We keep getting asked for a hot wash cabinet by shops that overhaul gearboxes, axles and engine blocks. Today somebody stands over an open bath with a brush. They want to put a greasy part in, shut the machine and get it back clean on every side. Parts weigh up to 500 kg, measure up to 1.2 m across and 0.8 m high, and their weight can sit 250 mm off the middle. They arrive on the overhead crane. One person has to load alone and never push harder than 300 N. The wash is water with alkaline detergent at 60 °C, ready within 2.5 hours of a cold start. Chips, sludge and floating oil have to come out without taking the machine apart.

A typical site gives us 3.0 m deep by 2.6 m wide with aisles round it, 3.5 m of headroom, and 2 m of free floor in front during loading. The machine comes in by forklift through a door 3 m wide and 2.5 m high, so keep it under 1.3 t empty. There is 400 V three-phase with neutral, fused at 40 A, air at 6 bar, a G1/2 water tap and a flue for the steam. It needs a CE mark: nobody may reach the hot spray or moving parts. Side panels that people brush against must stay below 50 °C.

I expect to sell 40 a year at about €40,000, so material, bought parts and labour should stay under €22,000 a machine. How you get there is up to you.

---

## What 500 kg off centre does

I allow 100 kg for fixtures and some extra offset, so the working case is 600 kg, 300 mm off the axis. That tips whatever carries the part with 600 × 9.81 × 0.3 = 1,770 N·m. Clean on every side means that either the part or the spray must turn. Turning the spray needs a rotary joint for 300 L/min at 3 bar, so I turn the part and keep the jets still.

## Getting a crane load into a closed cabinet

| Choice | Taken | Other way | Why it loses |
|---|---|---|---|
| Loading | basket on a carriage that rolls out onto a trolley | lid in the roof | 1.9 m wall + 0.8 m part + 0.6 m of slings = 3.3 m, which leaves 0.2 m for hook and crane |
| Door | lifts | hinged at the side | a 1.66 m leaf sweeps the floor where the trolley docks |
| Basket | octagon, 1,380 across flats | square, 1,380 | its corners sweep 1,950; the chamber is 1,747 wide inside |
| Basket drive | sprocket in a windowed ring | friction wheel | must grip through oil and detergent |
| Heating | 3 × 6 kW | 2 × 6 kW | 600 L from 15 to 60 °C takes 2.6 h |

The octagon's corners sweep 1,651, or 1,700 with the sensor's flag. It passes the 1,570 doorway locked square, with 78 to spare to the seal on each side. Pushing by hand instead of a powered shuttle is a cost decision.

## Crossing the door line

Trolley rails and chamber rails are 700 above the floor, with an 8 mm gap between them. The door's lip drops into that gap, so the door shuts with the trolley docked. A 60 mm roller sinks only 0.27 mm there, and near and far rollers are staggered so that one crosses at a time.

A hook ties the trolley to the sill. Side guides centre it, ramps lift its rail noses to height, and two screws stop it. A latch holds the carriage on the trolley and a sprung pawl holds it in the chamber. Further stops rise at both rail mouths when the trolley leaves. Two rubber buffers stop 700 kg from 0.3 m/s: 31.5 J into 2 × 450 N/mm takes 8.4 mm, and hard stops follow at 10.

## Carrying and turning the basket

Eight spokes run from a hub on two 30212 taper bearings. The 60 mm spindle sees 1,770 N·m / 21,200 mm³ = 83 MPa, reversing with each turn, so fatigue at its weld and shoulder has to be worked out. It stands in a 15 mm plate between two 60 × 40 × 5 tubes.

The drive must couple to a basket that rolls away. A 51-tooth sprocket in a closed box behind the rear wall enters 137 windows in the ring under the basket. A tooth that lands between two windows pushes the sprung drive plate back, and drops in when the sprocket starts. The motor gives 1,370 / 100 × 51 / 137 = 5.1 rpm, and the gearbox's 55 N·m becomes 148 N·m at the basket. The windows are 23 high for 6 mm teeth, so a loaded ring may sink 12 or rise 5.

## Door

The stroke is 1,125. The open door's lip hangs 938 above the basket floor. Two 50 mm cylinders at 6 bar push 2 × 1,178 = 2,356 N against a door of about 680 N. Pilot checks hold the air under the pistons, and a sprung pin holds the open door. It comes down at 2 bar, and only while two buttons are held.

## Water, chips and oil

Forty jets of 7.5 L/min use 300 L/min: 14 below, 14 above and 12 in two corner uprights. Water runs back over sloping floors through three lift-out chip trays. Five panels lift out for raking the tank, a hatch opens at its low end, and a disc skims the oil.

## Pieces and processes at 40 a year

Press tools wouldn't pay, so nearly everything is flat sheet, folded sheet or sawn tube, welded.

| Pieces | Material | Process |
|---|---|---|
| Tank (2 mm), chamber (1.5 mm), basket, rails, trolley | stainless 304 | laser, brake, saw, weld, passivate |
| Drive ring | stainless 304 | windows lasered flat, then rolled and welded |
| Hub, spindle, rollers, sockets | stainless 304 | turned; hub seats bored after welding |
| Roller axles | stainless 17-4PH | turned from age-hardened bar |
| Plinth, pump base | mild steel S235 | laser, brake, saw, paint |
| Control box | steel DC01 | laser, brake, powder coat |
| Cylinder feet, gearbox spacer | aluminium 6061 | milled, turned |
| Door sliders | UHMW-PE | sawn, routed |
| Door seals | NBR | extruded profile or sheet |
| Insulation | closed-cell foam | cut from sheet |

The tank floor and front wall are one folded sheet, so its deepest edge has no seam. Pump, motors, gearbox, cylinders, heaters, valves, nozzles, castors, bearings and switchgear are bought.

## Order of assembly

1. Weld plinth, tank, rails and spray frame.
2. Add the chamber, then seals, foam, cladding and tank fittings.
3. Screw on guides and cylinders, lower the door in from above, and close the guides.
4. Fit pump, skimmer and basket drive, then duct, air set and control box.
5. Build trolley, carriage and basket aside; dock, align the rails within 1 mm and set the drive spring.

## Check against the brief

| Target | Verdict |
|---|---|
| 500 kg, 250 mm off centre | to be tested; see the axles below |
| Part 1.2 × 0.8 m | met: 1,336 between the basket's grips, 938 high |
| Clean on every side | to be tested |
| One person, 300 N | to be tested; I estimate under 250 N, but the last push is a long reach from beside the trolley, and how to shorten it has to be worked out |
| 60 °C | to be tested; a probe controls it, with a limiter at 85 °C, but 500 kg of cold steel draws the bath down some 4 °C, so the controller counts the wash time only while the probe reads at least 60 °C |
| Alkaline detergent | not shown: 304 stands it, but hot alkali attacks many FKM grades, so the shaft seals and sealing rings must be matched to it |
| Hot in 2.5 h | to be tested; 600 × 4.19 × 45 / 18 = 6,285 s, or 1.75 h before losses |
| Chips, sludge and oil out | met for access, by trays, panels and hatch; the skimmer's rate is to be tested |
| 3.0 × 2.6 m | met: 2.64 × 2.29 m, box door shut |
| 3.5 m headroom | met in use: 3.125 m; missed for setting up, since guides and door go in from above and need some 4.4 m; the guides must be split above the shut door, so that their upper lengths go on last, and the joint has to be worked out |
| 2 m in front | met: 1.80 m with the trolley docked and the operator beside it |
| Door 3 × 2.5 m | met: 2.64 m wide, and 2.26 m high with door and guides off |
| 1.3 t empty | met by estimate: about 1.12 t |
| 40 A, 6 bar, G1/2 | met: 34 A, door lift sized at 6 bar, G1/2 strainer |
| Steam to the flue | to be tested; a roof fan draws it off |
| CE, no reach to spray or drives | missed at the closing door, see below; the rest is to be tested, and pump and basket run only with the door shut |
| Side panels below 50 °C | missed at the rear drive box, the chamber's wall just above it and the hatch, which are bare, see below; the rest is to be tested: 24 mm of foam, 13 on the service bay, but the ribs bridge it |
| €22,000, 40 a year | not costed, which must be done before release; hand loading, the lasered ring and tool-free sheet work serve it |

Weak spots that I must prove or change:

- **Roller axles.** With all four bearing, the worst roller carries about 3.0 kN; I allow 3.2 kN, acting 30 mm outside its lug. The bare 15 mm journal would see 290 MPa, too much for annealed 304. In that steel the clamped spacers would have to work with it as a 20 mm section, at 122 MPa, which takes about 17 kN of clamping, near the limit of an M12. So the axles are age-hardened 17-4PH stainless, which yields above 700 MPa, and even the bare journal holds. If only two diagonal rollers bear, one takes 700 × 9.81 / 2 + 1,770 / 1.51 = 4.6 kN, and its journal sees 417 MPa, still below yield. This still needs a proof load.
- **Ring sag.** I estimate 10.5 mm of the 12 allowed. That sum, and the opposite side's rise against the 5 allowed, have to be worked out with all tolerances; too much of either calls for taller windows.
- **Mass.** Full, the machine comes to about 1.72 t, and that is its stated mass; 1.55 t would be 170 kg short. With 600 kg in the basket the floor must carry some 2.3 t.
- **Shallow bath.** Between the full and low floats lie some 140 L, or 28 s of pumping. Slow return would trip the pump. It must be timed with dirty trays; if it is too slow, the full float must sit higher.
- **Closing door.** It can press with 660 N of air plus its weight. The two buttons protect the operator, not a second person. A light curtain in front of the doorway must stop it. How far out the curtain stands, and how its sides are closed without hindering the last push, has to be worked out. The flag of a basket on the docked trolley stands 11 mm from the door, so the controller lowers the door only while the basket sensor sees that flag inside the chamber. An empty chamber therefore stays open, which costs some heat, to be counted in the heating test. A jam can also stop the basket with its flag turned away, and once opened, the door then can't shut to let it creep home. With the main switch off, the drive's spring bolt must come out, so that the basket can be turned home by hand and pushes the sprocket back.
- **Bare rear drive box, wall above it and hatch.** The box and the chamber's wall up to 1,008 above the floor have no insulation and get hot. Both must be covered with foam like the tank, clear of the drive plate, whose corner swings out by 28 mm. How the foam is cut and fitted round plate, bolts and gussets has to be worked out. The hatch needs an insulated cap.

The model that follows doesn't have the light curtain, the foam on drive box, wall and hatch, and the split guides yet. All three hold up its release.

design.py (build123d, millimetres) builds the pieces and their assembly, and ends with product, the parts list, where each made piece names the folder of its shop programs. Its other words: bodies: what moves as one, the first standing still; joins: how the copies of a body hold; joints: a tree, each at 0 in the pose drawn; stops: copies that meet at the end of a range; couples: gears, screws, belts and cables; followers: pushed along until they touch; springs: their two ends; cables: drawn only; order: each copy with the way it comes from, and how far; show: about six seconds of the product at work; stands: false if it is held, hung or bolted down; mounted: what a wall, door or bench holds; pushed: stays until it is moved on; bends: pressed aside as the other moves; carries: the load of its use; yearly: how many are made in a year; spec: the ratings, loads, sizes and flows of such a product; drives: what moves each axis; tools: tool points with their payload; unit: two parts of one bought reducer or screw; harnesses: wires and cables with their ends, holds and runs, cut to length; fills: oil, gas, sand, potting or vacuum in a vessel, not drawn. Part 1 of 8:

FILE: design.py
"""Front-loading hot spray parts washer with a lifting door, a turning basket and a loading trolley.

x runs from the door to the back, the control box hangs on the near side (-y)."""

import math
from collections import namedtuple

from build123d import *


X, Y, Z = Vector(1, 0, 0), Vector(0, 1, 0), Vector(0, 0, 1)
CUT = Mode.SUBTRACT
LOW = (Align.CENTER, Align.CENTER, Align.MIN)
SIDES = (-1, 1)  # near, far

# Pipe threads to ISO 228 and metric threads: major diameter, pitch
G18, G14, G12, G112, G2 = (9.73, 0.907), (13.16, 1.337), (20.96, 1.814), (47.8, 2.309), (59.61, 2.309)
M5, M6, M8, M10, M12, M16 = (5, 0.8), (6, 1), (8, 1.25), (10, 1.5), (12, 1.75), (16, 2)
M18, M20, M22, M30, M32, M60 = (18, 1), (20, 1.5), (22, 1.5), (30, 1.5), (32, 1.5), (60, 2)
PILOT, SKIN_HOLE = 3.2, 4.8  # for the 4.2 tapping screws

# Cabinet, over its ribs; the cladding lies on these faces
LENGTH, HALF, HEIGHT = 1930, 900, 1915
PLINTH_Z, SILL_Z, SILL_H, POST_Z = 120, 648, 100, 1850
SKIN, WALL, TANK, RIB = 0.8, 1.5, 2, 25
FRONT_X, BACK_X, WALL_Y, ROOF_Z = RIB, LENGTH - RIB, HALF - RIB, HEIGHT - RIB  # outer faces of the wetted walls
TANK_X, TANK_Y = (FRONT_X + TANK, BACK_X - TANK), WALL_Y - TANK
PANEL_Z = SILL_Z - SILL_H
RIM_Z = 660  # top of the tube over the seam of tank and chamber
RIB_X = (305, 1030, 1665)
BACK_RIB_Y = (-WALL_Y + RIB / 2, -330, 330, WALL_Y - RIB / 2)
SKIN_ROWS = (960, 1430, 1850)
TOP_FLANGE, FOLD_RELIEF = 15, 2  # the cladding of sides and back is folded over the roof
ROOF_SCREW_Y = (-840, -280, 280, 840)
TANK_RIB_X = (RIB / 2, TANK_X[1] - RIB / 2)
TANK_SCREW_Z, FRONT_SCREW_Z = (180, 490), (200, 470)
CORNER_W = 42
JAMB_X, JAMB_Y, LINTEL_Z = 101, 785, 1778
POST_T, POST_Y, POST_X = 2, 805, 205
WIPER_SCREW_X, WIPER_SCREW_Y = 85, range(-720, 721, 180)
WIPER_T, WIPER_PRESS, WIPER_LEAN, WIPER_FLANGE, STRIP_W, STRIP_T = 3, 2.5, 15, 29, 25, 2
SILL_SEAL_AT, SILL_SEAL_HALF, SILL_SEAL_REACH = Vector(41, 0, 633), 835, 31  # the line of its screws, on the ledge
JAMB_SEAL_Z = (643, LINTEL_Z - WIPER_LEAN)
JAMB_SCREWS = range(-495, 496, 110)  # from the seal's middle
EARTH_STUD = (RIB_X[1], 1000)  # just below the control box
REAR_RIB_Y = (-HALF + RIB / 2, 300)

# Plinth and tank floor
PLINTH_T, PLINTH_FLANGE = 3, 50
BEARER_Y, FORK_X = (-435, 0, 435), (565, 1365)
FLOOR_Z, FLOOR_FALL = 124, 0.8  # underside at the front, degrees
ANCHOR_Y = ((-878, 520), (-800, 800))  # front; back

# Tank fittings, as (x, z)
SOCKET_L = 30
SEAL_FREE_T, SEAL_T = 2.5, 2  # a sealing ring or flange gasket, free and screwed down
SOCKET_Y = WALL_Y + SOCKET_L
HEATERS = [(935 + 285 * k, 235) for k in range(3)]
FILL, SPARE = (1620, 520), (1298, 605)
SOLENOID_L, COIL_H = 66, 36
COIL_SEAT = Vector(22, 0, SOLENOID_L / 2)
FLOATS, PROBES = [(480, 315), (515, 275)], [(560, 200), (610, 270)]  # full at 600 L, low just over the heaters
DRAIN, DRAIN_HOLE, OVERFLOW = (80, 149), 44, (600, 380)  # far side; the drain is level with the foot of the floor
SOCKET_D = {G2: 70, G112: 56, G12: 28}
NEAR_PORTS = {G2: HEATERS, G112: [SPARE], G12: [FILL, *FLOATS, *PROBES]}
HATCH, HATCH_W, HATCH_H, HATCH_T, HATCH_L = (228, 210), 220, 140, 4, 87
HATCH_SPAN, HATCH_BAR, HATCH_SQUEEZE = 280, 30, 1
HATCH_STUDS = [(HATCH[0] + s * HATCH_SPAN / 2, HATCH[1]) for s in SIDES]
STUD_BOSS_D, STUD_BOSS_L = 24, RIB - 1
SAMPLE_PORT = Vector(0, 45)  # from the middle of the hatch
HATCH_CORNERS = [(88 * s, 48 * t) for s in SIDES for t in SIDES]  # four cap nuts draw the inner plate onto the gasket
HATCH_PLATE_T, HATCH_PLAY, STUD_L = 3, 3, 20  # the inner plate centres the cover in the neck

# Return floor and chip trays
TRAY_X, TRAY_W, TRAY_L, TRAY_Z, TRAY_DEEP = 350, 240, 578, 450, 70
TRAY_GAP, TRAY_PLAY, RETURN_HIGH = 300, 2, 505  # a bearer on each side of the gap carries the edge of the floor and the lips of the trays
RETURN_LOW = TRAY_Z + WALL
RETURN_X = TRAY_X + TRAY_GAP / 2
RETURN_L, APRON_L = TANK_X[1] - RETURN_X - 0.5, RETURN_X - TRAY_GAP - TANK_X[0] - 0.5
RETURN_FALL, APRON_FALL = [math.degrees(math.atan2(RETURN_HIGH - RETURN_LOW, length)) for length in (RETURN_L, APRON_L)]
SUMP_WAY, SUMP_PANELS, SUMP_JOINT = (410, 1110), 5, 2  # up the return floor, over the heaters, panels lift out for cleaning
SUMP_PITCH = 2 * TANK_Y / SUMP_PANELS
SUMP_DEEP, SUMP_RIB_T, BEARER_H = 45, 3, 40  # flanges, rib and bearers carry a fitter
SUMP_HALF = (SUMP_WAY[1] - SUMP_WAY[0] - SUMP_JOINT) / 2
SUMP_FLANGE = SUMP_HALF - RIB / 2 - 3  # half the length of flanges and rib, which lift out between the bearers

# Rails
RAIL_Z, RAIL_Y, RAIL_W, RAIL_H = 700, 430, 40, 50
RAIL_GAP = (60, 68)  # the door's lip drops between the trolley's rails and the chamber's
RAIL_END, RAIL_CAP, RAIL_STOP_H, LIP_GUIDE_T = 1760, 3, 38, 6
RAIL_NOSE_X, RAIL_NOSE_H = -10, 30  # only these shallow noses of the trolley's rails pass over the sill
BEAM_X, BEAM_Z = (140, 860, 1665), 580
BEAM_H, LEG_PAD, LEG_PAD_T = 60, 100, 4  # a leg under each rail post takes the load down to the ground
STIFFENER_Z = (160, 460)  # on the tank's walls under the beams
WASH_X, LOAD_X = 1045, -720  # the basket's axis in the chamber, and on the trolley, where its ring leaves a finger's 25 to the end plate
TRAVEL = WASH_X - LOAD_X

# Spray frame, on the diagonal from the far front corner; places along it count from the basket's axis
SPRAY_TURN, SPRAY_TUBE, SPRAY_ENDS, CARRIAGE_CAP = 137, 50, (-1140, 1245), 4  # two plates like the carriage's caps tie it to the roof
SPRAY_TOP = ROOF_Z - WALL - CARRIAGE_CAP
SPRAY_PIPE_D, ARM_CAP_T = 26.9, 3  # a 3/4 pipe joins the two arms at each end; the front one stands close behind the far jamb
SPRAY_PIPE_U = [u - s * SPRAY_TUBE / 2 for s, u in zip(SIDES, SPRAY_ENDS)]
SPRAY_PIPE_Z, JET_SEAT = (BEAM_Z + SPRAY_TUBE, SPRAY_TOP - SPRAY_TUBE), 7  # its sockets are set in to this distance from its axis
TOP_JETS = [*range(285, 886, 100), *range(-735, -134, 100)]
LOW_JETS = (-790, -690, -448, -405, -360, -300, -240, 210, 270, 330, 390, 448, 690, 770)  # between the tubes of the parked carriage
SIDE_JETS = (850, 960, 1090, 1240, 1410, 1600)
JET_SOCKET_D, JET_SOCKET_L, JET_HOLE, FEED_HOLE = 20, 12, 10, 38
LOW_FLUSH_U, TOP_FLUSH_U, FLUSH_HOLE = (SPRAY_PIPE_U[0], 1155), (-1060, 1155), 22  # a plug under each end of both arms drains them and lets a jetting hose in
FEED_D, PIPE_T, FEED_BEND, FEED_U, FEED_Z = 42.4, 2, 85, -180, BEAM_Z + SPRAY_TUBE / 2

# Door, guides and cylinders
DOOR_X, DOOR_Z, DOOR_H, DOOR_HALF, DOOR_TUBE = 38, 1848, 1132, 829, 50
DOOR_LIP, DOOR_STROKE, DOOR_RAIL, DOOR_FIELDS = 90, 1125, 30, 3
DOOR_FACE, DOOR_PITCH = DOOR_X + DOOR_TUBE / 2 + WALL, (DOOR_H - DOOR_RAIL) / DOOR_FIELDS
GUIDE_T, GUIDE_W, GUIDE_Y, GUIDE_FLANGE, GUIDE_TOP = 3, 76, 844, 30, 3125
GUIDE_SLOT_Z, GUIDE_CAP_HOLES = 1740, (-20, 20)
GUIDE_SCREW_Z, GUIDE_SHIM, GUIDE_LUG_T, STAY_W = (760, 1230, 1700), 1.6, 12, 20  # the guides are shimmed to the door, and come off for transport
SLIDER_L, SLIDER_T, SLIDER_BEVEL, SLIDER_Z, SLIDER_SCREW_X = 100, 10, 3, (60, 960), (-17, 17)
SLIDER_GROOVE = (18, 5.5)  # passes the heads of the guide's screws
SLIDER_HOLE, SLIDER_SINK, RIVET_NUT = 5.5, (10, 6), (7, 8)  # counterbore and its depth; the nut's hole and head
CYLINDER_Y, CYLINDER_Z, SHELF_T = 938, 670, 6
CYLINDER_E, CYLINDER_TG, CYLINDER_CAP, CYLINDER_WH, CYLINDER_RECESS = 65, 46.5, 33, 37, 40.2  # ISO 15552, bore 50
CYLINDER_L = DOOR_STROKE + 106
CYLINDER_TOP = CYLINDER_Z + CYLINDER_L
HOSE_PORT, PILOT_RISE, PILOT_REACH = Vector(26, 0, 16), 31, 20  # on the valves in the cylinders' ports
CYLINDER_HOLES = [(s * CYLINDER_TG / 2, t * CYLINDER_TG / 2) for t in SIDES for s in SIDES]
ROD_Z, ROD_NUT_H = CYLINDER_TOP + CYLINDER_WH + DOOR_STROKE, 8
ROD_PLATE_T, ROD_FLANGE_T, ROD_BUSH_D, ROD_BUSH_L, ROD_FLOAT = 8, 3, 21, 7.5, 5  # the nuts clamp two flanged bushes, between which the door's plate floats
CATCH_Y, CATCH_Z, CATCH_STROKE, CATCH_GUIDE, CATCH_HOLE = 796, 1950, 25, 10.2, 16  # the door's hole lies outside the jamb seal
CATCH_HOLES = [(13 * s, 13 * t) for s in SIDES for t in SIDES]
SENSOR_AT = Vector(GUIDE_W + 8, 871, ROD_Z - DOOR_STROKE + ROD_FLANGE_T + ROD_PLATE_T / 2)  # faces the far rod plate's edge only when the door is shut
SENSOR_L, SENSOR_REACH = 50, 24  # its two nuts set the gap of 2

# Basket
BASKET_Z, BASKET_H, BASKET_HALF, BASKET_SIDE, BASKET_T = 780, 200, 690, 900, 2
BASKET_CUT = (BASKET_HALF - BASKET_SIDE / 2) * math.sqrt(2)  # length of a corner side
BASKET_DIAGONAL = (BASKET_HALF + BASKET_SIDE / 2) / math.sqrt(2)
MESH_PITCH, MESH_BAR, MESH_Z, MESH_ROWS = 53, 6, 42, 5
GRIP_TUBE, GRIP_L = 20, BASKET_SIDE - 20  # the rim of each long side is the rail by which the carriage is pushed and pulled
FLOOR_PITCH, FLOOR_BAR, BASKET_FLOOR = 70, 8, 3
SPOKE_T, SPOKE_TOP, BAR_PLACES = 6, 37, (250, 470)
RING_R, RING_H, RING_T = 685, 35, 6
HUB_D, HUB_Z, BEARING_Z, BEARING_T = 140, 692, (707, 766), 23.75  # taper bearings 30212
FLOOR_TOP = BASKET_Z + SPOKE_TOP + BASKET_FLOOR
HUB_CAP_T, HUB_CAP_SPIGOT, HUB_CAP_PCD, NIPPLE_WELL = 6, 11, 125, (26, 11)  # the cap lies flush with the floor, its grease nipple in a well
HUB_TOP = FLOOR_TOP - HUB_CAP_T
HUB_SEAT, HUB_TAP, HUB_DRILL, GREASE_THREAD = 110 - 0.04, 12, 17, (8, 1)
SPINDLE_D, SPINDLE_PLATE_T, SPINDLE_THREAD_L, AXLE_THREAD_L = 60, 15, 14, 19
INDEX_R, INDEX_NOTCH = 660, 14  # four notched plates, by which the basket is locked square
CORNER_WAY = Vector(BASKET_HALF, BASKET_SIDE / 2).normalized()
CORNER_ANGLE = math.atan2(CORNER_WAY.Y, CORNER_WAY.X)
FLAG_W, FLAG_H, FLAG_REACH = 40, 60, 26  # one flag, so one home position; it passes the sensor at 11, the bare corners at 35
POCKET_AT, POCKET_L, POCKET_SOCKET = Vector(WASH_X, 0, BASKET_Z + BASKET_H - 40) + CORNER_WAY * 915, 165, 12  # its sensor faces the flag when the basket is square

# Carriage
ROLLER_X, ROLLER_D, ROLLER_W = (630, 610), 60, 46  # near and far: one roller at a time crosses the gap in the rails
ROLLER_Z = RAIL_Z + ROLLER_D / 2
CARRIAGE_Z, CARRIAGE_HALF, CARRIAGE_Y = 672, 586, 390
CARRIAGE_CROSS_X = (-515, -95, 95, 515)
CARRIAGE_CROSS_WALL, SPINDLE_PLATE_L = 5, 400  # they keep the spindle upright under a load that lies off centre
BUFFER_D, BUFFER_L, BUFFER_STROKE = 50, 30, 10  # two stop 700 kg from 0.3 m/s in 8.5; the rail stops lie a stroke further on
BUFFER_AT, BUFFER_BRACKET_T = Vector(CARRIAGE_CROSS_X[3] + 20 + BUFFER_L, 300, 697), 8  # a buffer's seat, from the basket's axis at the end of its way
DOG_AT, DOG_L = Vector(365, CARRIAGE_Y, 706), 92  # one meets the trolley's nose stop; one trails the near side, for the chamber's pawl
PLATE = 10  # lugs, latches and the drive plate
AXLE_D, AXLE_FLATS, ROLLER_BEARING_W, ROLLER_GAP, AXLE_WASHER_T = 15, 22, 11, 3, 2.5  # bearings 6202
ROLLER_SEAL_W, SEAL_LAND = 7, 20  # a lip seal outside each bearing
ROLLER_SEAT = ROLLER_SEAL_W + ROLLER_BEARING_W
ROLLER_Y = CARRIAGE_Y + PLATE + ROLLER_GAP

# Trolley
TUBE, LEG_X, LEG_Y, DECK_Z = 40, (-1420, -140), 660, RAIL_Z - RAIL_H - 2
DECK_X, DECK_HALF, DECK_RIM = (LEG_X[0] - TUBE / 2, -20), LEG_Y + TUBE / 2, 15
PAN_DRAINS = [(-1342, 556 * k) for k in (-1, 0, 1)]  # one for each field that the rails part
END_PLATE_X, END_PLATE_Z = -1430, 770
CASTOR_D, CASTOR_W, CASTOR_H, CASTOR_TRAIL, PAD_T = 175, 45, 213, 30, 12
SWIVEL_X, FIXED_X, CASTOR_Y = -1396, -210, 635
CASTOR_HOLES = [(52.5 * s, 40 * t) for s in SIDES for t in SIDES]
BRACE_Z = CASTOR_H + PAD_T
HANDLE_ROOT, HANDLE_L, HANDLE_ANGLE, HANDLE_D = Vector(LEG_X[0], 0, 578), 490, 44, 33.7
HANDLE_WAY = Vector(-math.cos(math.radians(HANDLE_ANGLE)), 0, math.sin(math.radians(HANDLE_ANGLE)))
GRIP = HANDLE_ROOT + HANDLE_WAY * HANDLE_L
LEVER_AT, LEVER_PIVOT, LEVER_CABLE, LEVER_SWING = GRIP - Y * 430, Vector(0, 20, -30), Vector(0, -20, -56), 13
NOSE_ROLLER_X, NOSE_ROLLER_Z, NOSE_ROLLER_D, NOSE_ROLLER_W = -45, 615, 30, 15  # track rollers KR30 carry the rails' noses on the docking ramps
ECCENTRIC_D, ECCENTRIC_THROW, ECCENTRIC_FLATS, ECCENTRIC_HEAD = 18, 2, 24, 4  # a bush on each stud sets the height of its rail
DOCK_STUDS, DOCK_STUD_Z, DOCK_GUIDE_W, DOCK_GUIDE_T, DOCK_GUIDE_Z = (-19, 19), 588, 70, 6, 623
DOCK_GUIDE_Y = DECK_HALF + 1 + DOCK_GUIDE_W / 2
DOCK_STOP_Z, TUBE_CAP_T = DECK_Z - TUBE / 2, 5  # two screws in the sill stop the trolley's frame, and set its rails' noses to the door's lip

# Latches: pivots, swing in degrees, and the peg that stops them
LATCH_AT, HOOK_AT = Vector(END_PLATE_X + 20, PLATE / 2, 696), Vector(LEG_X[1], PLATE / 2, 580)
LATCH_UPRIGHT, LATCH_TOP, LATCH_THUMB_Z, LATCH_THUMB_L = (-42, -20), 100, (38, 48), 35  # from the pivot of the latch on the end plate
INDEX_AT, INDEX_TOE, INDEX_TRIP = Vector(LOAD_X + CARRIAGE_CROSS_X[3] + 40, PLATE / 2, 716), Vector(14, -39), 10  # it gives way over the buffers' stroke too
CHAMBER_STOP_AT, NOSE_STOP_AT = Vector(BEAM_X[0] - 60, CARRIAGE_Y, 556), Vector(LEG_X[1], RAIL_Y + RAIL_W, 672)
PAWL_AT, PAWL_LEVER, PAWL_LEVER_T, PAWL_LEVER_HANG = Vector(215, -CARRIAGE_Y, 616), 80, 20, 45  # its small lever hangs toward the door
PAWL_SWING, PAWL_SHAFT, PAWL_PIN = 9, 16, 5
PAWL_BUSH, PAWL_REACH = 20, SOCKET_Y + 0.5 - CARRIAGE_Y
PLUNGER_AT, PLUNGER_D, PLUNGER_L, PLUNGER_HEAD, PLUNGER_STROKE = Vector(-24, CARRIAGE_Y - PLATE / 2, 616), 16, 81, 8, 17  # the docked trolley pushes it through the sill
PLUNGER_BUSH, PLUNGER_BUSH_X, PLUNGER_SPARE = 24, -3, 3
LATCH_SPRING_L, LATCH_SPRING_Z, PIN_NECK = 52.5, 25, 6  # from peg to pin, where it pulls with 47 N; its height over the block; the neck's place under a pin's end
LATCH_SWING, PEG_R, PEG_SEAT, PIVOT_HOLE, KEEPER_DROP = 15, 28, 8, 12.2, 24
LATCH_SHOULDER, SWING_SHOULDER, PIVOT_SHIM = 12, 16, 1  # ISO 7379; the shims leave the latches 1 of end play and the drive plate 0.5
NIPPLE, NIPPLE_SEAT, WIRE_HOLE = Vector(-40, -PLATE / 2, 30), 6, 4  # where the cable pulls the hook
CABLE_STOP = HOOK_AT + NIPPLE - X * 110
SHEATH_END = CABLE_STOP - X * 14

# Basket drive
WHEEL_D, WHEEL_Z, WHEEL_T = 510, 756, 6  # the sprocket's pitch circle meets the outside of the ring when its sprung plate lies on its stop
COG_MODULE, COG_RISE, COG_CLEAR = 10, 8, 2  # its teeth drive the ring by its windows; one that lands between two pushes the plate back, and drops in as it starts
COG_ROOT, COG_TIP, COG_CROWN = 17, 10, 0.6
COGS, WINDOWS = WHEEL_D // COG_MODULE, 2 * RING_R // COG_MODULE
WINDOW_W, WINDOW_H, WINDOW_Z = 21, 23, RING_H / 2  # the teeth run low in them: the loaded ring may sink 12 and rise 5
DRIVE_X = WASH_X + RING_R + WHEEL_D / 2
WHEEL_BOX_Y, WHEEL_BOX_Z, WHEEL_BOX_L, WHEEL_BOX_FLANGE, LEDGE_W = 272, (728, 794), 365, 30, 20
LID_T, LID_SEAL_T, LID_SKIRT = 4, 2, 77
FOAM_FREE = 1.5  # free thickness of the lid's foam seals over their gaps
LID_Z = WHEEL_BOX_Z[1] + LID_SEAL_T + LID_T
LID_SCREWS = [(x, s * (WHEEL_BOX_Y + 17)) for s in SIDES for x in (16, 220, 340)]
SWING_PIVOT, SWING_SLOT, SWING, SPACER_H = Vector(-26, -480), Vector(0, 170), 2.2, 35  # the swing takes a tooth's height and the buffers' stroke
SWING_PLATE, LINER_T = Vector(120, 490), 2
SWING_Z, SHAFT_WAY = LID_Z + LINER_T, (60, 9)  # the hole in lid and liner, and how far it lies behind the shaft at rest
GEARBOX_HALF, WORM_OFFSET, MOTOR_SEAT, SHAFT_COVER_T = 41, 50, 80, 5  # worm box 050, IEC 71 B14
GEARBOX_Z = SWING_Z + PLATE + SPACER_H + GEARBOX_HALF
GEAR_RATIO, MOTOR_RPM, FLANGE_PCD = 100, 1370, 85
MOTOR_ENTRY = Vector(92, 0, -145.2)  # M20 in the terminal box
KEY, KEY_FLOOR, KEY_Z, SHAFT_TAP, SHAFT_DRILL = (50, 8), 8.5, GEARBOX_Z - 10, 20, 26
SPRING_AT, SPRING_L = Vector(DRIVE_X - 32, 220, LID_Z + 28), 94  # 115 when free: 130 N at the sprocket, whose teeth part with 60 N at full torque
SPRING_ANCHOR, ANCHOR_NOTCH = Vector(BACK_X + 6, SPRING_AT.Y, SPRING_AT.Z), (30, 110)  # wall and plate leave room for the anchor's weld

# Service bay, pump, skimmer and steam fan
BAY_L, BAY_Y, BAY_Z, SCREEN_Y, SCREEN_HALF = 350, (330, 830), (155, 620), 480, 140
BAY_MAT, BAY_BOLT = 13, 45  # the lid's two bolts stand so far from the bay's ends
PUMP_AT, PUMP_FOOT, PUMP_IN, PUMP_OUT = Vector(2080, 120, 212), 132, 80, 160  # EN 733, size 32-160
VORTEX_PLATE, VORTEX_Z = Vector(260, 110), PUMP_AT.Z + 36  # a roof over the suction, so that the pump draws no air from the shallow bath
SCREEN_SLOT, SCREEN_PITCH, SCREEN_SLOT_Z = (2, 65), (5, 71), 78
PUMP_FEET = [(s * 80, y) for s in SIDES for y in (-160, -300)]
DN50, DN32 = (165, 125, 60.3, 102), (140, 100, FEED_D, 78)  # PN16: rim, bolt circle, pipe, raised face
FLANGE_T, FLANGE_H, FLANGE_SEAT, FLANGE_HOLE = 16, 18, 8, 18  # the pipe stands on a seat in its flange
DELIVERY_Z = PUMP_AT.Z + PUMP_OUT + SEAL_T + FLANGE_SEAT
SUCTION_STUB, DELIVERY_STUB, PIPE_GAP = 56, 52, 8  # a hose bridges a gap in each pipe, so that the flanges find the pump
HOSE_L, HOSE_WALL, CLAMP_W = 70, 5, 20
GAUGE_AT = Vector(PUMP_AT.X + 17, PUMP_AT.Y, 490)
HANDLE_ROD, HANDLE_BEND, HANDLE_BOW = 10, 15, [(0, -60, 0), (0, -60, 40), (0, 60, 40), (0, 60, 0)]
SKIMMER_AT, SKIMMER_D = Vector(2075, 770, 370), 320  # it dips 105 in the full bath, and 65 at the low float
SKIMMER_STAND, SKIMMER_BRACKET_W, SKIMMER_BRACKET_T = 70, 90, 3  # the motor stands in the open air, off the hot wall
SKIMMER_BORE, SKIMMER_SHAFT_L, SKIMMER_SOCKET_L = 10, 32, 25
SKIMMER_SPINDLE_L = BAY_Y[1] + SKIMMER_STAND - SKIMMER_SHAFT_L + SKIMMER_SOCKET_L - SKIMMER_AT.Y
SKIMMER_T, SKIMMER_PIN_Z, SKIMMER_SCREW_Z = 2, 12, SKIMMER_SPINDLE_L - 12
SKIMMER_HOLES = [(29 * s, 29 * t) for s in SIDES for t in SIDES]
TROUGH_AT, TROUGH_W, TROUGH_H, TROUGH_FALL = SKIMMER_AT + Vector(20, 1, 50), 50, 25, 5
TROUGH_L, TROUGH_SLIT = 215, 144
CAN_W, CAN_H, CAN_ROOM = LEG_PAD, 210, LEG_PAD + 16
CAN_AT = Vector(BACK_X + BAY_L + CAN_ROOM / 2, TROUGH_AT.Y, 160)
FAN_X, FAN_Y, COLLAR_D, COLLAR_H = 560, 500, 154, 80
FAN_OUTLET, STEAM_D, STEAM_T, STEAM_L, STEAM_SCREW = Vector(95, 202, 60), 104, 1.5, 250, 20  # the duct ends past the eaves, where the site's flue goes on
GRILLE_HOLE, GRILLE_PITCH = 10, 13  # in the roof under the fan: no finger passes

# Control box; places on it count from its lower rear corner at the door's end
BOX_AT, BOX_W, BOX_H, BOX_D, BOX_DOOR, BOX_LIP = Vector(345, -960, 1022), 800, 765, 240, 20, 20
BOX_SEAL, BOX_SQUEEZE = 6, 2
BOX_EDGE = [(0, 0), (0, -BOX_D), (BOX_LIP, -BOX_D), (BOX_LIP, WALL + BOX_SEAL - BOX_SQUEEZE - BOX_D - BOX_DOOR)]  # a wall, its gutter and its sealing edge
CONTROL_Y, CONTROL_PITCH, CONTROL_ROWS, PANEL_HOLE = -116, 92, (687, 607, 407, 245, 165), 22.5
CONTROLS = [(CONTROL_Y - s * CONTROL_PITCH / 2, z) for z in CONTROL_ROWS for s in SIDES]
DISPLAY_Z, STOP_Z, METER_Z = 512, 326, 82
DISPLAY_CUT, METER_CUT = (105, 80), (45, 22)
LOCKS, ISOLATOR = [(57, 95), (57, BOX_H - 95)], (178, 646)
HINGE_AT, HINGE_Z, HINGE_SWING = Vector(BOX_W + 7, -BOX_D - 1), (110, BOX_H - 110), 120
BOX_BOLTS = [(x, z) for z in (70, BOX_H - 70) for x in (55, 615)]
BOARD_POSTS, BOARD_Y, BOARD_T = [(x, z) for z in (60, BOX_H - 60) for x in (105, 745)], 18, 2
UPRIGHT_Z, STUD_Z, UPRIGHT_X = (1025, 1980), (1100, 1720), (-17, 23)
TIE_Z = 1925

# Switchgear in the box
DIN_X, DIN_L, DIN_Z, DIN_H = 425, 600, (ISOLATOR[1], 395, 165), 7.5
BOARD_FACE = BOARD_Y + BOARD_T
DIN_FACE, DIN_SCREW_X = BOARD_FACE + DIN_H, (-275, 0, 275)
DIN_SCREWS = [(DIN_X + x, z) for z in DIN_Z for x in DIN_SCREW_X]
MODULE, MODULE_H, TERMINALS, TERMINAL_PITCH, ENTRY_Z = 17.8, 85, 27, 6.2, 22
BUSBAR_Z, BUSBAR_PIN = 6, (4, 10, 1.5)
SWITCH_FACE, SWITCH_SHAFT = 68, 6
TRUNK_W, TRUNK_H, TRUNK_T, TRUNK_SLOT, TRUNK_PITCH, TRUNK_Z = 40, 80, 2, 8, 20, (515, 265)
RISER_AT, RISER_L = (DIN_X - DIN_L / 2 - TRUNK_W / 2, sum(TRUNK_Z) / 2), TRUNK_Z[0] - TRUNK_Z[1] + TRUNK_W
RISER_SCREWS = (-100, 100)
TRUNK_SCREWS = [*[(DIN_X + x, z) for z in TRUNK_Z for x in DIN_SCREW_X], *[(RISER_AT[0], RISER_AT[1] + z) for z in RISER_SCREWS]]
CONTACT_L, INSTRUMENT_L = 45, 35
LOOM_X, LOOM_TIE_Z = 68, (205, 285, 460, 560, 650)  # the loom to the controls runs up the box's back
BOND_Z, STUD_FLANGE, RING_LUG = 360, 4, 1.2

# Cable duct, level cover and air set on the near side
SKIN_Y = HALF + SKIN
DUCT_X, DUCT_Z, DUCT_H, DUCT_D, DUCT_T = (207, 1922), 736, 95, 58, 1.2
DUCT_LIDS, DUCT_LID_JOINT, DUCT_LID_SCREW = 3, 1, 235  # the lid comes off in lengths, each held by two screws
DUCT_LID_PITCH = (DUCT_X[1] - DUCT_X[0] + DUCT_LID_JOINT) / DUCT_LIDS
DUCT_LID_AT = [DUCT_LID_PITCH * (k - (DUCT_LIDS - 1) / 2) for k in range(DUCT_LIDS)]  # from the middle of the duct
DUCT_LID_X = [sum(DUCT_X) / 2 + x + screw for x in DUCT_LID_AT for screw in (-DUCT_LID_SCREW, DUCT_LID_SCREW)]
GLAND_X, DUCT_GLAND_Y, BOX_GLAND_Y = (425, *range(525, 886, 60)), 25, -60
SUPPLY_GLAND, SUPPLY_D = (40, -110), 18.4
END_GLANDS = [(-60, 90), (-95, 270), (-130, 470), (-200, 110)]  # (y, z) on the box's rear end
MOTOR_GLAND = (-50, 742)  # beside the inverter's motor terminals
COVER_X, COVER_D, COVER_Z, HOOD_H = (448, 648), 120, (20, 632), 54
COVER_SCREWS = [(x, z) for x in (COVER_X[0] - 12, COVER_X[1] + 12) for z in (330, 580)]
OUTLET_X = (sum(COVER_X) / 2, *[x - 130 for x, _ in HEATERS], FILL[0] + 103, 1800, 1835, 1870)  # glands under the duct
CABLE_D, TIE_MOUNT_H, MOUNT_FLOOR = 8, 6, 2
TIE_RISE = TIE_MOUNT_H + CABLE_D / 2
CONDUIT_BORE, CONDUIT_D = 10, 14  # corrugated polyamide, over the roof and down the back
AIR_SET_Z, AIR_SET_SPAN = 1485, 110
AIR_OUT, REGULATOR, AIR_IN = [Vector(x, 0, 37) for x in (-55, 60, 85)]  # from the middle of the air set's strap
AIR_GAUGE = REGULATOR + Z * 25
AIR_VALVE, AIR_PORTS, HOSE_D, PILOT_HOSE_D = (1455, AIR_SET_Z), (-25, 0, 25), 8, 4
AIR_VALVE_SCREWS = [(AIR_VALVE[0] + 36 * s, AIR_VALVE[1] - 22) for s in SIDES]
CLOSING_L = 50  # of a screw-in valve: the regulators in the cylinders' heads, and the throttle in the raising line
TEES, TEE_SCREW_X, TEE_BASE_T = [(200, -500), (260, -420)], -13, 4  # on the roof
CABLE_RISERS, HOSE_RISERS = (1070, 1100, 1130), (1435, 1465, 1495)  # where they cross the eaves
RIB_HOLES = (DUCT_Z, *SKIN_ROWS, AIR_SET_Z + AIR_SET_SPAN / 2)
NEAR_SCREWS = [*[(x, SKIN_ROWS[0]) for x in RIB_X], (RIB_X[2], SKIN_ROWS[2]), *[(x, z) for x in TANK_RIB_X for z in TANK_SCREW_Z]]
FAR_SCREWS = [*[(x, z) for x in RIB_X for z in SKIN_ROWS], *[(x, z) for x in TANK_RIB_X for z in TANK_SCREW_Z]]
AIR_SET_SCREWS = [(RIB_X[2], AIR_SET_Z + s * AIR_SET_SPAN / 2) for s in SIDES]
BOX_STUDS = [(x, z) for x in RIB_X[:2] for z in STUD_Z]


# ---------------------------------------------------------------- Sections and features


def place(at, z=Z, x=None):
    """The location at a point, with its z axis, and its x axis if given, along these ways."""
    return Plane(at, x_dir=x or (Y if abs(z.X) > 0.999 else None if z.X else X), z_dir=z).location


def both(half):
    return (-half, half)


def polar(r, degrees):
    return (r * math.cos(math.radians(degrees)), r * math.sin(math.radians(degrees)))


def bolt_circle(d, count=4, start=45):
    return [polar(d / 2, start + k * 360 / count) for k in range(count)]


def on_side(spots, y=0):
    return [(x, y, z) for x, z in spots]


def outline(*points):
    return Face(Wire.make_polygon(points))


def folded(path, t):
    """The section of bent sheet: one face follows the path, the metal lies to its left, bends have an inner radius of t."""
    front = [Vector(p) for p in path]
    ways = [(b - a).normalized() for a, b in zip(front, front[1:])]
    left = [Z.cross(w) for w in ways]
    back = [p + (m + n) * (t / (1 + m.dot(n))) for p, m, n in zip(front, left[:1] + left, left + left[-1:])]
    face = outline(*front, *back[::-1])
    for k in range(1, len(front) - 1):
        outer, inner = (front[k], back[k]) if ways[k - 1].cross(ways[k]).Z > 0 else (back[k], front[k])
        for corner, radius in ((inner, t), (outer, 2 * t)):
            face = face.fillet_2d(radius, [face.vertices().sort_by_distance(corner)[0]])
    return face


def diamond(x, y, pitch, bar):
    reach = pitch / 2 - bar / math.sqrt(2)
    return Wire.make_polygon([(x + reach, y), (x, y + reach), (x - reach, y), (x, y - reach)])


def along(axis, span, section, mode=Mode.ADD):
    """Extrudes a section over a span of one axis; it is drawn in the other two, in the order x, y, z."""
    plane, way = {"x": (Plane.YZ, X), "y": (Plane.XZ, Y), "z": (Plane.XY, Z)}[axis]
    extrude(Pos(way * span[0]) * (plane * section), span[1] - span[0], dir=way, mode=mode)


def block(x, y, z, mode=Mode.ADD):
    """A box over a span of each axis."""
    with Locations((sum(x) / 2, sum(y) / 2, sum(z) / 2)):
        Box(*(abs(b - a) for a, b in (x, y, z)), mode=mode)


def boss(d, length, at=(0, 0, 0), way=Z, mode=Mode.ADD):
    with Locations(place(at, way)):
        Cylinder(d / 2, length, align=LOW, mode=mode)


def hexagon(flats, length, at=(0, 0, 0), way=Z, mode=Mode.ADD):
    extrude(place(at, way) * outline(*bolt_circle(flats / math.cos(math.pi / 6), 6, 0)), length, dir=way, mode=mode)


def holes(d, spots, way=Z, reach=70):
    """Holes that reach so far to each side of their spots."""
    with Locations(*[place(spot, way) for spot in spots]):
        Cylinder(d / 2, 2 * reach, mode=CUT)


def turn(*profile, mode=Mode.ADD):
    """Revolves a profile of (diameter, z) about z."""
    revolve(Plane.XZ * outline(*[(d / 2, z) for d, z in profile]), Axis.Z, mode=mode)


def pan(length, width, depth, t):
    """A tray on z = 0 with four sides folded up, relieved corners and a welding gap between the sides."""
    a, b = length / 2, width / 2
    along("x", both(a - 2 * t), folded([(-b, depth), (-b, 0), (b, 0), (b, depth)], t))
    along("y", both(b - 2 * t), folded([(-a, depth), (-a, 0), (a, 0), (a, depth)], t))
    for s in SIDES:
        block(both(a - t - 0.2), (s * b, s * (b - t)), (2 * t, depth))
        block((s * a, s * (a - t)), both(b - t - 0.2), (2 * t, depth))


def finned_motor(d, length, at, way, box_way):
    """A finned motor case with its fan cowl and terminal box."""
    at = Vector(at)
    boss(0.86 * d, length, at, way)
    with Locations(place(at + way * 0.4 * length, way)):
        with PolarLocations(0.45 * d, 24):
            Box(0.1 * d, 0.02 * d, 0.6 * length)
    boss(d + 2, 0.3 * length, at + way * 0.7 * length, way)
    with Locations(place(at + way * 0.4 * length + box_way * 0.35 * d, box_way)):
        Box(90, 90, 0.15 * d + 42, align=LOW)


def box_tube(w, h, wall, length):
    """Hollow section along z from 0, w along x."""
    with BuildPart() as tube:
        with BuildSketch():
            RectangleRounded(w, h, 1.5 * wall)
            RectangleRounded(w - 2 * wall, h - 2 * wall, 0.5 * wall, mode=CUT)
        extrude(amount=length)
    return tube.part


def ring(d, bore, length):
    with BuildPart() as part:
        boss(d, length)
        boss(bore, length, mode=CUT)
    return part.part


def slab(x, y, z):
    with BuildPart() as part:
        block(x, y, z)
    return part.part


def rounded_plate(w, h, radius, t):
    with BuildPart() as plate:
        with BuildSketch():
            RectangleRounded(w, h, radius)
        extrude(amount=t)
    return plate.part


def turned(*profile):
    with BuildPart() as part:
        turn(*profile)
    return part.part


def bent_pipe(d, wall, radius, *corners):
    with BuildPart() as pipe:
        with BuildLine() as path:
            FilletPolyline(*corners, radius=radius)
        with BuildSketch(Plane(corners[0], z_dir=Vector(corners[1]) - Vector(corners[0]))):
            Circle(d / 2)
            if wall:
                Circle(d / 2 - wall, mode=CUT)
        sweep(path=path.wire())
    return pipe.part


# ---------------------------------------------------------------- Plinth


def plinth_section():
    return folded([(PLINTH_FLANGE, PLINTH_Z), (0, PLINTH_Z), (0, 0), (PLINTH_FLANGE, 0)], PLINTH_T)


def make_plinth_end():
    with BuildPart() as channel:
        along("y", both(HALF - PLINTH_T), plinth_section())
    return channel.part


def make_near_plinth_side():
    relief = PLINTH_FLANGE - PLINTH_T
    with BuildPart() as channel:
        along("x", (PLINTH_FLANGE, LENGTH - PLINTH_FLANGE), plinth_section())
        block((0, LENGTH), (0, PLINTH_T), (2 * PLINTH_T, PLINTH_Z - 2 * PLINTH_T))
        for x in ((0, relief), (LENGTH - relief, LENGTH)):  # only the web runs on, and closes the end channels
            block(x, (0, PLINTH_T), (0, PLINTH_Z))
    return channel.part


def make_far_plinth_side():
    with BuildPart() as channel:
        add(make_near_plinth_side())
        with BuildSketch(Plane.XZ):  # fork openings
            with Locations(*[(x, 52) for x in FORK_X]):
                RectangleRounded(180, 70, 8)
        extrude(amount=-PLINTH_T, mode=CUT)
    return channel.part


def make_plinth_bearer():
    return box_tube(60, 30, 2, LENGTH - 16)


def make_plinth_foot():
    return box_tube(TUBE, TUBE, 2, PLINTH_Z - PLINTH_T - 30)


def make_anchor_foot():
    with BuildPart() as foot:
        along("y", both(18), folded([(-40, 0), (0, 0), (0, 48)], 4))
        holes(11, [(-25, 0)])
    return foot.part


def make_floor_rib():
    def height(x):
        return FLOOR_Z - PLINTH_Z + PLINTH_T + (x - TANK_X[0]) * math.tan(math.radians(FLOOR_FALL))

    front, back = PLINTH_FLANGE + 10, LENGTH - PLINTH_FLANGE - 10
    with BuildPart() as rib:
        along("y", both(1.5), outline((front, 0), (back, 0), (back, height(back)), (front, height(front))))
    return rib.part


# ---------------------------------------------------------------- Tank
# Walls, mats and cladding lie on their own plane; heights count from the floor.


def make_tank_floor():
    """Floor and front wall are one folded sheet, so that the tank's deepest edge has no seam; the wall's wings close the corners."""
    def under(x):
        return (x, FLOOR_Z + (x - TANK_X[0]) * math.tan(math.radians(FLOOR_FALL)))

    with BuildPart() as floor:
        along("y", both(TANK_Y), folded([(FRONT_X, SILL_Z), under(FRONT_X), under(TANK_X[1])], TANK))
        block((FRONT_X, TANK_X[0]), both(HALF), (FLOOR_Z + 2 * TANK + 0.1, SILL_Z))
        holes(PLUNGER_BUSH + 0.2, [PLUNGER_AT], X)
    return floor.part


def hatch_opening(grow):
    with BuildSketch(mode=Mode.PRIVATE) as opening:
        with Locations(HATCH):
            RectangleRounded(HATCH_W + 2 * grow, HATCH_H + 2 * grow, 1.5 * HATCH_T + grow)
    return opening.sketch


def port_hole(thread):
    return math.ceil(thread[0]) + 1


def make_near_tank_side():
    with BuildPart() as side:
        block(TANK_X, (0, TANK), (PLINTH_Z, SILL_Z))
        for thread, spots in NEAR_PORTS.items():
            holes(port_hole(thread), on_side(spots), Y)
        along("y", (0, TANK), hatch_opening(-HATCH_T), CUT)
        holes(PAWL_SHAFT + 2, [(PAWL_AT.X, 0, PAWL_AT.Z)], Y)
    return side.part


def make_far_tank_side():
    with BuildPart() as side:
        block(TANK_X, (-TANK, 0), (PLINTH_Z, SILL_Z))
        holes(port_hole(G112), on_side([OVERFLOW]), Y)
        holes(DRAIN_HOLE, on_side([DRAIN]), Y)
    return side.part


def make_tank_back():
    with BuildPart() as back:
        block((-TANK, 0), both(HALF), (PLINTH_Z, SILL_Z))
        block((-TANK, 0), (SCREEN_Y + 30, BAY_Y[1] - 10), (BAY_Z[0], TRAY_Z), CUT)  # to the service bay
        holes(FEED_D - 4, [(0, PUMP_AT.Y, FEED_Z)], X)
    return back.part


def make_sill():
    with BuildPart() as sill:
        add(box_tube(RIB, SILL_H, 2, 2 * HALF))
        holes(PLUNGER_BUSH, [(0, SILL_Z - SILL_H / 2 - PLUNGER_AT.Z, HALF + PLUNGER_AT.Y)], X)
        holes(STUD_BOSS_D, [(-RIB / 2, SILL_Z - SILL_H / 2 - DOCK_STOP_Z, HALF + y) for y in both(LEG_Y)], X, 5)
    return sill.part


def make_tank_rim():
    return box_tube(RIB, RIB, 1.5, TANK_X[1] - TANK_X[0])


def make_tank_rib():
    with BuildPart() as rib:
        add(box_tube(RIB, RIB, 1.5, PANEL_Z - PLINTH_Z))
        holes(PILOT, [(0, 0, z - PLINTH_Z) for z in TANK_SCREW_Z], Y)
        holes(PILOT, [(0, 0, z - PLINTH_Z) for z in FRONT_SCREW_Z], X)
    return rib.part


def make_tank_stiffener():
    low, high = STIFFENER_Z
    with BuildPart() as web:
        along("x", both(2), outline((0, low), (15, low), (40, low + 40), (40, high - 40), (15, high), (0, high)))
    return web.part


def socket(d, thread, length):
    """A weld socket on z = 0, threaded through, with a lead-in at its mouth."""
    bore = thread[0]
    return turned((bore, 0), (d, 0), (d, length - 0.5), (d - 1, length), (bore + 1, length), (bore, length - 0.5))


def make_heater_socket():
    return socket(SOCKET_D[G2], G2, SOCKET_L)


def make_drain_socket():
    return socket(SOCKET_D[G112], G112, SOCKET_L)


def make_probe_socket():
    return socket(SOCKET_D[G12], G12, SOCKET_L)


def make_hatch_neck():
    return box_tube(HATCH_W, HATCH_H, HATCH_T, HATCH_L)


def make_stud_boss():
    return socket(STUD_BOSS_D, M10, STUD_BOSS_L)


def hatch_plate(t):
    return rounded_plate(HATCH_W + 8, HATCH_H + 8, 10, t)


def make_hatch_cover():
    with BuildPart() as cover:
        add(hatch_plate(HATCH_T))
        holes(port_hole(G12), [SAMPLE_PORT])
        holes(9, HATCH_CORNERS)
    return cover.part


def make_hatch_gasket():
    with BuildPart() as gasket:
        add(hatch_plate(HATCH_T + HATCH_SQUEEZE))
        holes(SOCKET_D[G12] + 1, [SAMPLE_PORT])
        holes(8.5, HATCH_CORNERS)
    return gasket.part


def make_hatch_inner_plate():
    inset, notch = 2 * (HATCH_T + HATCH_PLAY), SOCKET_D[G12] + 4
    with BuildPart() as plate:
        add(rounded_plate(HATCH_W - inset, HATCH_H - inset, 8, HATCH_PLATE_T))
        holes(notch, [SAMPLE_PORT])
        block(both(notch / 2), (SAMPLE_PORT.Y, HATCH_H), (0, HATCH_PLATE_T), CUT)
        holes(M8[0], HATCH_CORNERS)
    return plate.part


def make_hatch_bar():
    with BuildPart() as bar:
        Box(HATCH_BAR, HATCH_BAR, HATCH_SPAN + 40)
        holes(11, [(0, 0, s * HATCH_SPAN / 2) for s in SIDES], X)
    return bar.part


def return_sheet(first, last, legs, fall):
    """Lies on its own slope; the two legs of a rail beam pass through it."""
    with BuildPart() as sheet:
        block((first, last), both(TANK_Y), (-WALL, 0))
        with Locations(*[(legs / math.cos(math.radians(fall)), y) for y in both(RAIL_Y)]):
            Box(TUBE + 3, TUBE + 2, 10, mode=CUT)
    return sheet.part


def make_return_floor():
    return return_sheet(0, SUMP_WAY[0] - SUMP_JOINT / 2, BEAM_X[1] - RETURN_X, RETURN_FALL)


def make_sump_panel():
    """Its ends lie on two bearers, and its flanges stand between them."""
    side = (SUMP_PITCH - SUMP_JOINT) / 2
    with BuildPart() as panel:
        along("x", both(SUMP_FLANGE), folded([(side, -SUMP_DEEP), (side, 0), (-side, 0), (-side, -SUMP_DEEP)], WALL))
        block(both(SUMP_HALF), both(side - 2 * WALL), (-WALL, 0))
    return panel.part


def make_panel_rib():
    return slab(both(SUMP_FLANGE), both(SUMP_RIB_T / 2), (-SUMP_DEEP, -WALL))


def make_return_strip():
    return return_sheet(SUMP_WAY[1] + SUMP_JOINT / 2, RETURN_L, BEAM_X[2] - RETURN_X, RETURN_FALL)


def make_return_apron():
    return return_sheet(0, math.hypot(APRON_L, RETURN_HIGH - RETURN_LOW), RETURN_X - TRAY_GAP - BEAM_X[0], APRON_FALL)


def make_return_bearer():
    return box_tube(RIB, BEARER_H, 1.5, 2 * TANK_Y)


def make_chip_tray():
    """It hangs by its lips."""
    lip, side = TRAY_GAP / 2 - TRAY_PLAY, TRAY_W / 2
    with BuildPart() as tray:
        along("y", both(TRAY_L / 2), folded([(-lip, 0), (-side, 0), (-side, -TRAY_DEEP), (side, -TRAY_DEEP), (side, 0), (lip, 0)], WALL))
        with BuildSketch(Plane.XY.offset(-TRAY_DEEP)):
            with GridLocations(105, 14, 2, 38):
                Rectangle(90, 2)
        extrude(amount=WALL, mode=CUT)
    return tray.part


def make_tray_end():
    with BuildPart() as plate:
        block(both(TRAY_W / 2 - WALL), both(WALL / 2), (WALL - TRAY_DEEP, 0))
        chamfer(plate.edges().filter_by(Axis.Y).group_by(Axis.Z)[0], WALL)
    return plate.part


# ---------------------------------------------------------------- Rails and spray frame


def make_rail_beam():
    return box_tube(40, BEAM_H, 3, 2 * TANK_Y)


def floor_z(x, over=0):
    """The height of the tank's floor, or of a pad so thick on it."""
    fall = math.radians(FLOOR_FALL)
    return FLOOR_Z + (x - TANK_X[0]) * math.tan(fall) + (TANK + over) / math.cos(fall)


def make_leg_pad():
    return rounded_plate(LEG_PAD, LEG_PAD, 1.5 * TANK, LEG_PAD_T)


def beam_leg(x):
    return box_tube(TUBE, TUBE, 2, BEAM_Z - BEAM_H - floor_z(x + TUBE / 2, LEG_PAD_T))


def make_front_beam_leg():
    return beam_leg(BEAM_X[0])


def make_middle_beam_leg():
    return beam_leg(BEAM_X[1])


def make_rear_beam_leg():
    return beam_leg(BEAM_X[2])


def make_rail_post():
    return box_tube(RAIL_W, RAIL_W, 2, RAIL_Z - RAIL_H - BEAM_Z)


def make_chamber_rail():
    return box_tube(RAIL_W, RAIL_H, 3, RAIL_END - RAIL_GAP[1] - 2 * RAIL_CAP)


def make_rail_cap():
    """Closes a rail, and carries its edge where the rollers cross the gap."""
    return rounded_plate(RAIL_W, RAIL_H, 4.5, RAIL_CAP)


def make_rail_stop():
    return slab((0, 25), both(12.5), (0, RAIL_STOP_H))


def make_buffer_bracket():
    """Its foot reaches under the carriage's side to the rail, on either hand."""
    foot, rail, t = RAIL_Z - RAIL_H + 5 - BUFFER_AT.Z, RAIL_Y - RAIL_W / 2 - BUFFER_AT.Y, BUFFER_BRACKET_T
    side = [(30, 44), (45, rail), (120, rail), (120, rail - 20), (95, 20)]
    with BuildPart() as bracket:
        along("y", both(44), folded([(0, 28), (0, foot), (30, foot)], t))
        along("z", (foot, foot + t), outline(*[(x, -y) for x, y in side], *side[::-1]))
        holes(11, [(0, 0, 0)], X)
    return bracket.part


def make_lip_guide():
    """Leads the door's lip past the nose of a chamber rail, from as far as 12 behind it; the loaded basket's ring passes over it."""
    with BuildPart() as guide:
        along("y", both(LIP_GUIDE_T / 2), outline((-1, -35), (30, -35), (30, 30), (13, 30), (-1, 1)))
    return guide.part

def spray_arm(jets):
    """Square tube along z, with the basket's axis at 0; its inner face (+x) is pierced for the jets and the two uprights."""
    side = SPRAY_TUBE / 2
    with BuildPart() as tube:
        add(Pos(0, 0, SPRAY_ENDS[0]) * box_tube(SPRAY_TUBE, SPRAY_TUBE, 2, SPRAY_ENDS[1] - SPRAY_ENDS[0]))
        holes(JET_HOLE, [(side, 0, z) for z in jets], X, 5)
        holes(FLUSH_HOLE, [(side, 0, z) for z in SPRAY_PIPE_U], X, 5)
    return tube.part


def make_lower_spray_arm():
    with BuildPart() as arm:
        add(spray_arm(LOW_JETS))
        holes(FEED_HOLE, [(0, SPRAY_TUBE / 2, FEED_U)], Y, 5)
        holes(FLUSH_HOLE, [(-SPRAY_TUBE / 2, 0, u) for u in LOW_FLUSH_U], X, 5)
    return arm.part


def make_upper_spray_arm():
    with BuildPart() as arm:
        add(spray_arm(TOP_JETS))
        holes(FLUSH_HOLE, [(SPRAY_TUBE / 2, 0, u) for u in TOP_FLUSH_U], X, 5)
    return arm.part


def make_arm_cap():
    return rounded_plate(SPRAY_TUBE, SPRAY_TUBE, 3, ARM_CAP_T)


def make_spray_upright():
    low, high = SPRAY_PIPE_Z
    with BuildPart() as pipe:
        add(ring(SPRAY_PIPE_D, SPRAY_PIPE_D - 2 * PIPE_T, high - low))
        for z in SIDE_JETS:
            boss(JET_SOCKET_D, SPRAY_PIPE_D, Z * (z - low), X, CUT)
    return pipe.part


def make_nozzle_socket():
    return socket(JET_SOCKET_D, G14, JET_SOCKET_L)


def feed_corners():
    """From the tank's back wall to the side of the lower arm."""
    end = Vector(WASH_X - TANK_X[1], -PUMP_AT.Y) + Vector(FEED_U, -SPRAY_TUBE / 2).rotate(Axis.Z, SPRAY_TURN)
    return [(0, 0, 0), (end.X + end.Y * math.tan(math.radians(SPRAY_TURN)), 0, 0), end]


def make_feed_pipe():
    return bent_pipe(FEED_D, PIPE_T, FEED_BEND, *feed_corners())


# ---------------------------------------------------------------- Chamber


def make_chamber_side():
    """The door's jamb is folded in at the front, with a flange for its seal."""
    jamb = WALL_Y - JAMB_Y - WALL
    with BuildPart() as side:
        along("z", (SILL_Z, ROOF_Z - WALL), folded([(-WIPER_FLANGE, jamb), (0, jamb), (0, 0), (BACK_X - WALL - JAMB_X, 0)], WALL))
        holes(PILOT, [(WIPER_SCREW_X - JAMB_X, jamb, sum(JAMB_SEAL_Z) / 2 + z) for z in JAMB_SCREWS], Y, 5)
    return side.part


def make_far_chamber_side():
    with BuildPart() as side:
        mirror(make_chamber_side(), Plane.XZ)
    return side.part


def pocket_hole(x, play):
    """The spans along y and z that the sensor's slanted pocket takes from a sheet between these x."""
    half = TUBE / 2 + play
    first, last = [POCKET_AT.Y + (face - POCKET_AT.X) * CORNER_WAY.Y / CORNER_WAY.X for face in x]
    return (first - half / CORNER_WAY.X, last + half / CORNER_WAY.X), (POCKET_AT.Z - half, POCKET_AT.Z + half)


def make_sensor_pocket():
    return box_tube(TUBE, TUBE, 2, POCKET_L)


def make_sensor_socket():
    return socket(SOCKET_D[G112], M30, POCKET_SOCKET)


def make_chamber_back():
    with BuildPart() as back:
        block((-WALL, 0), both(WALL_Y), (SILL_Z, ROOF_Z - WALL))
        block((-WALL, 0), both(WHEEL_BOX_Y - 2 * TANK), (WHEEL_BOX_Z[0] + TANK, WHEEL_BOX_Z[1] - TANK), CUT)  # for the drive wheel
        block((-WALL, 0), *pocket_hole((BACK_X - WALL, BACK_X), 0), CUT)
    return back.part


def make_chamber_roof():
    grid = [Vector(i, j) * GRILLE_PITCH for i in range(-5, 6) for j in range(-5, 6)]
    with BuildPart() as roof:
        block((JAMB_X, BACK_X), both(WALL_Y), (-WALL, 0))
        block((JAMB_X - 2 * WALL, JAMB_X), both(JAMB_Y), (-WALL, 0))  # over the lintel
        with BuildSketch():
            with Locations(*[Vector(FAN_X, FAN_Y) + spot for spot in grid if spot.length < COLLAR_D / 2 - GRILLE_HOLE]):
                Rectangle(GRILLE_HOLE, GRILLE_HOLE)
        extrude(amount=-WALL, mode=CUT)
    return roof.part


def make_lintel():
    with BuildPart() as lintel:
        along("y", both(JAMB_Y), folded([(-WIPER_FLANGE, 0), (-WALL, 0), (-WALL, ROOF_Z - WALL - LINTEL_Z)], WALL))
        holes(PILOT, [(WIPER_SCREW_X - JAMB_X, y) for y in WIPER_SCREW_Y])
    return lintel.part
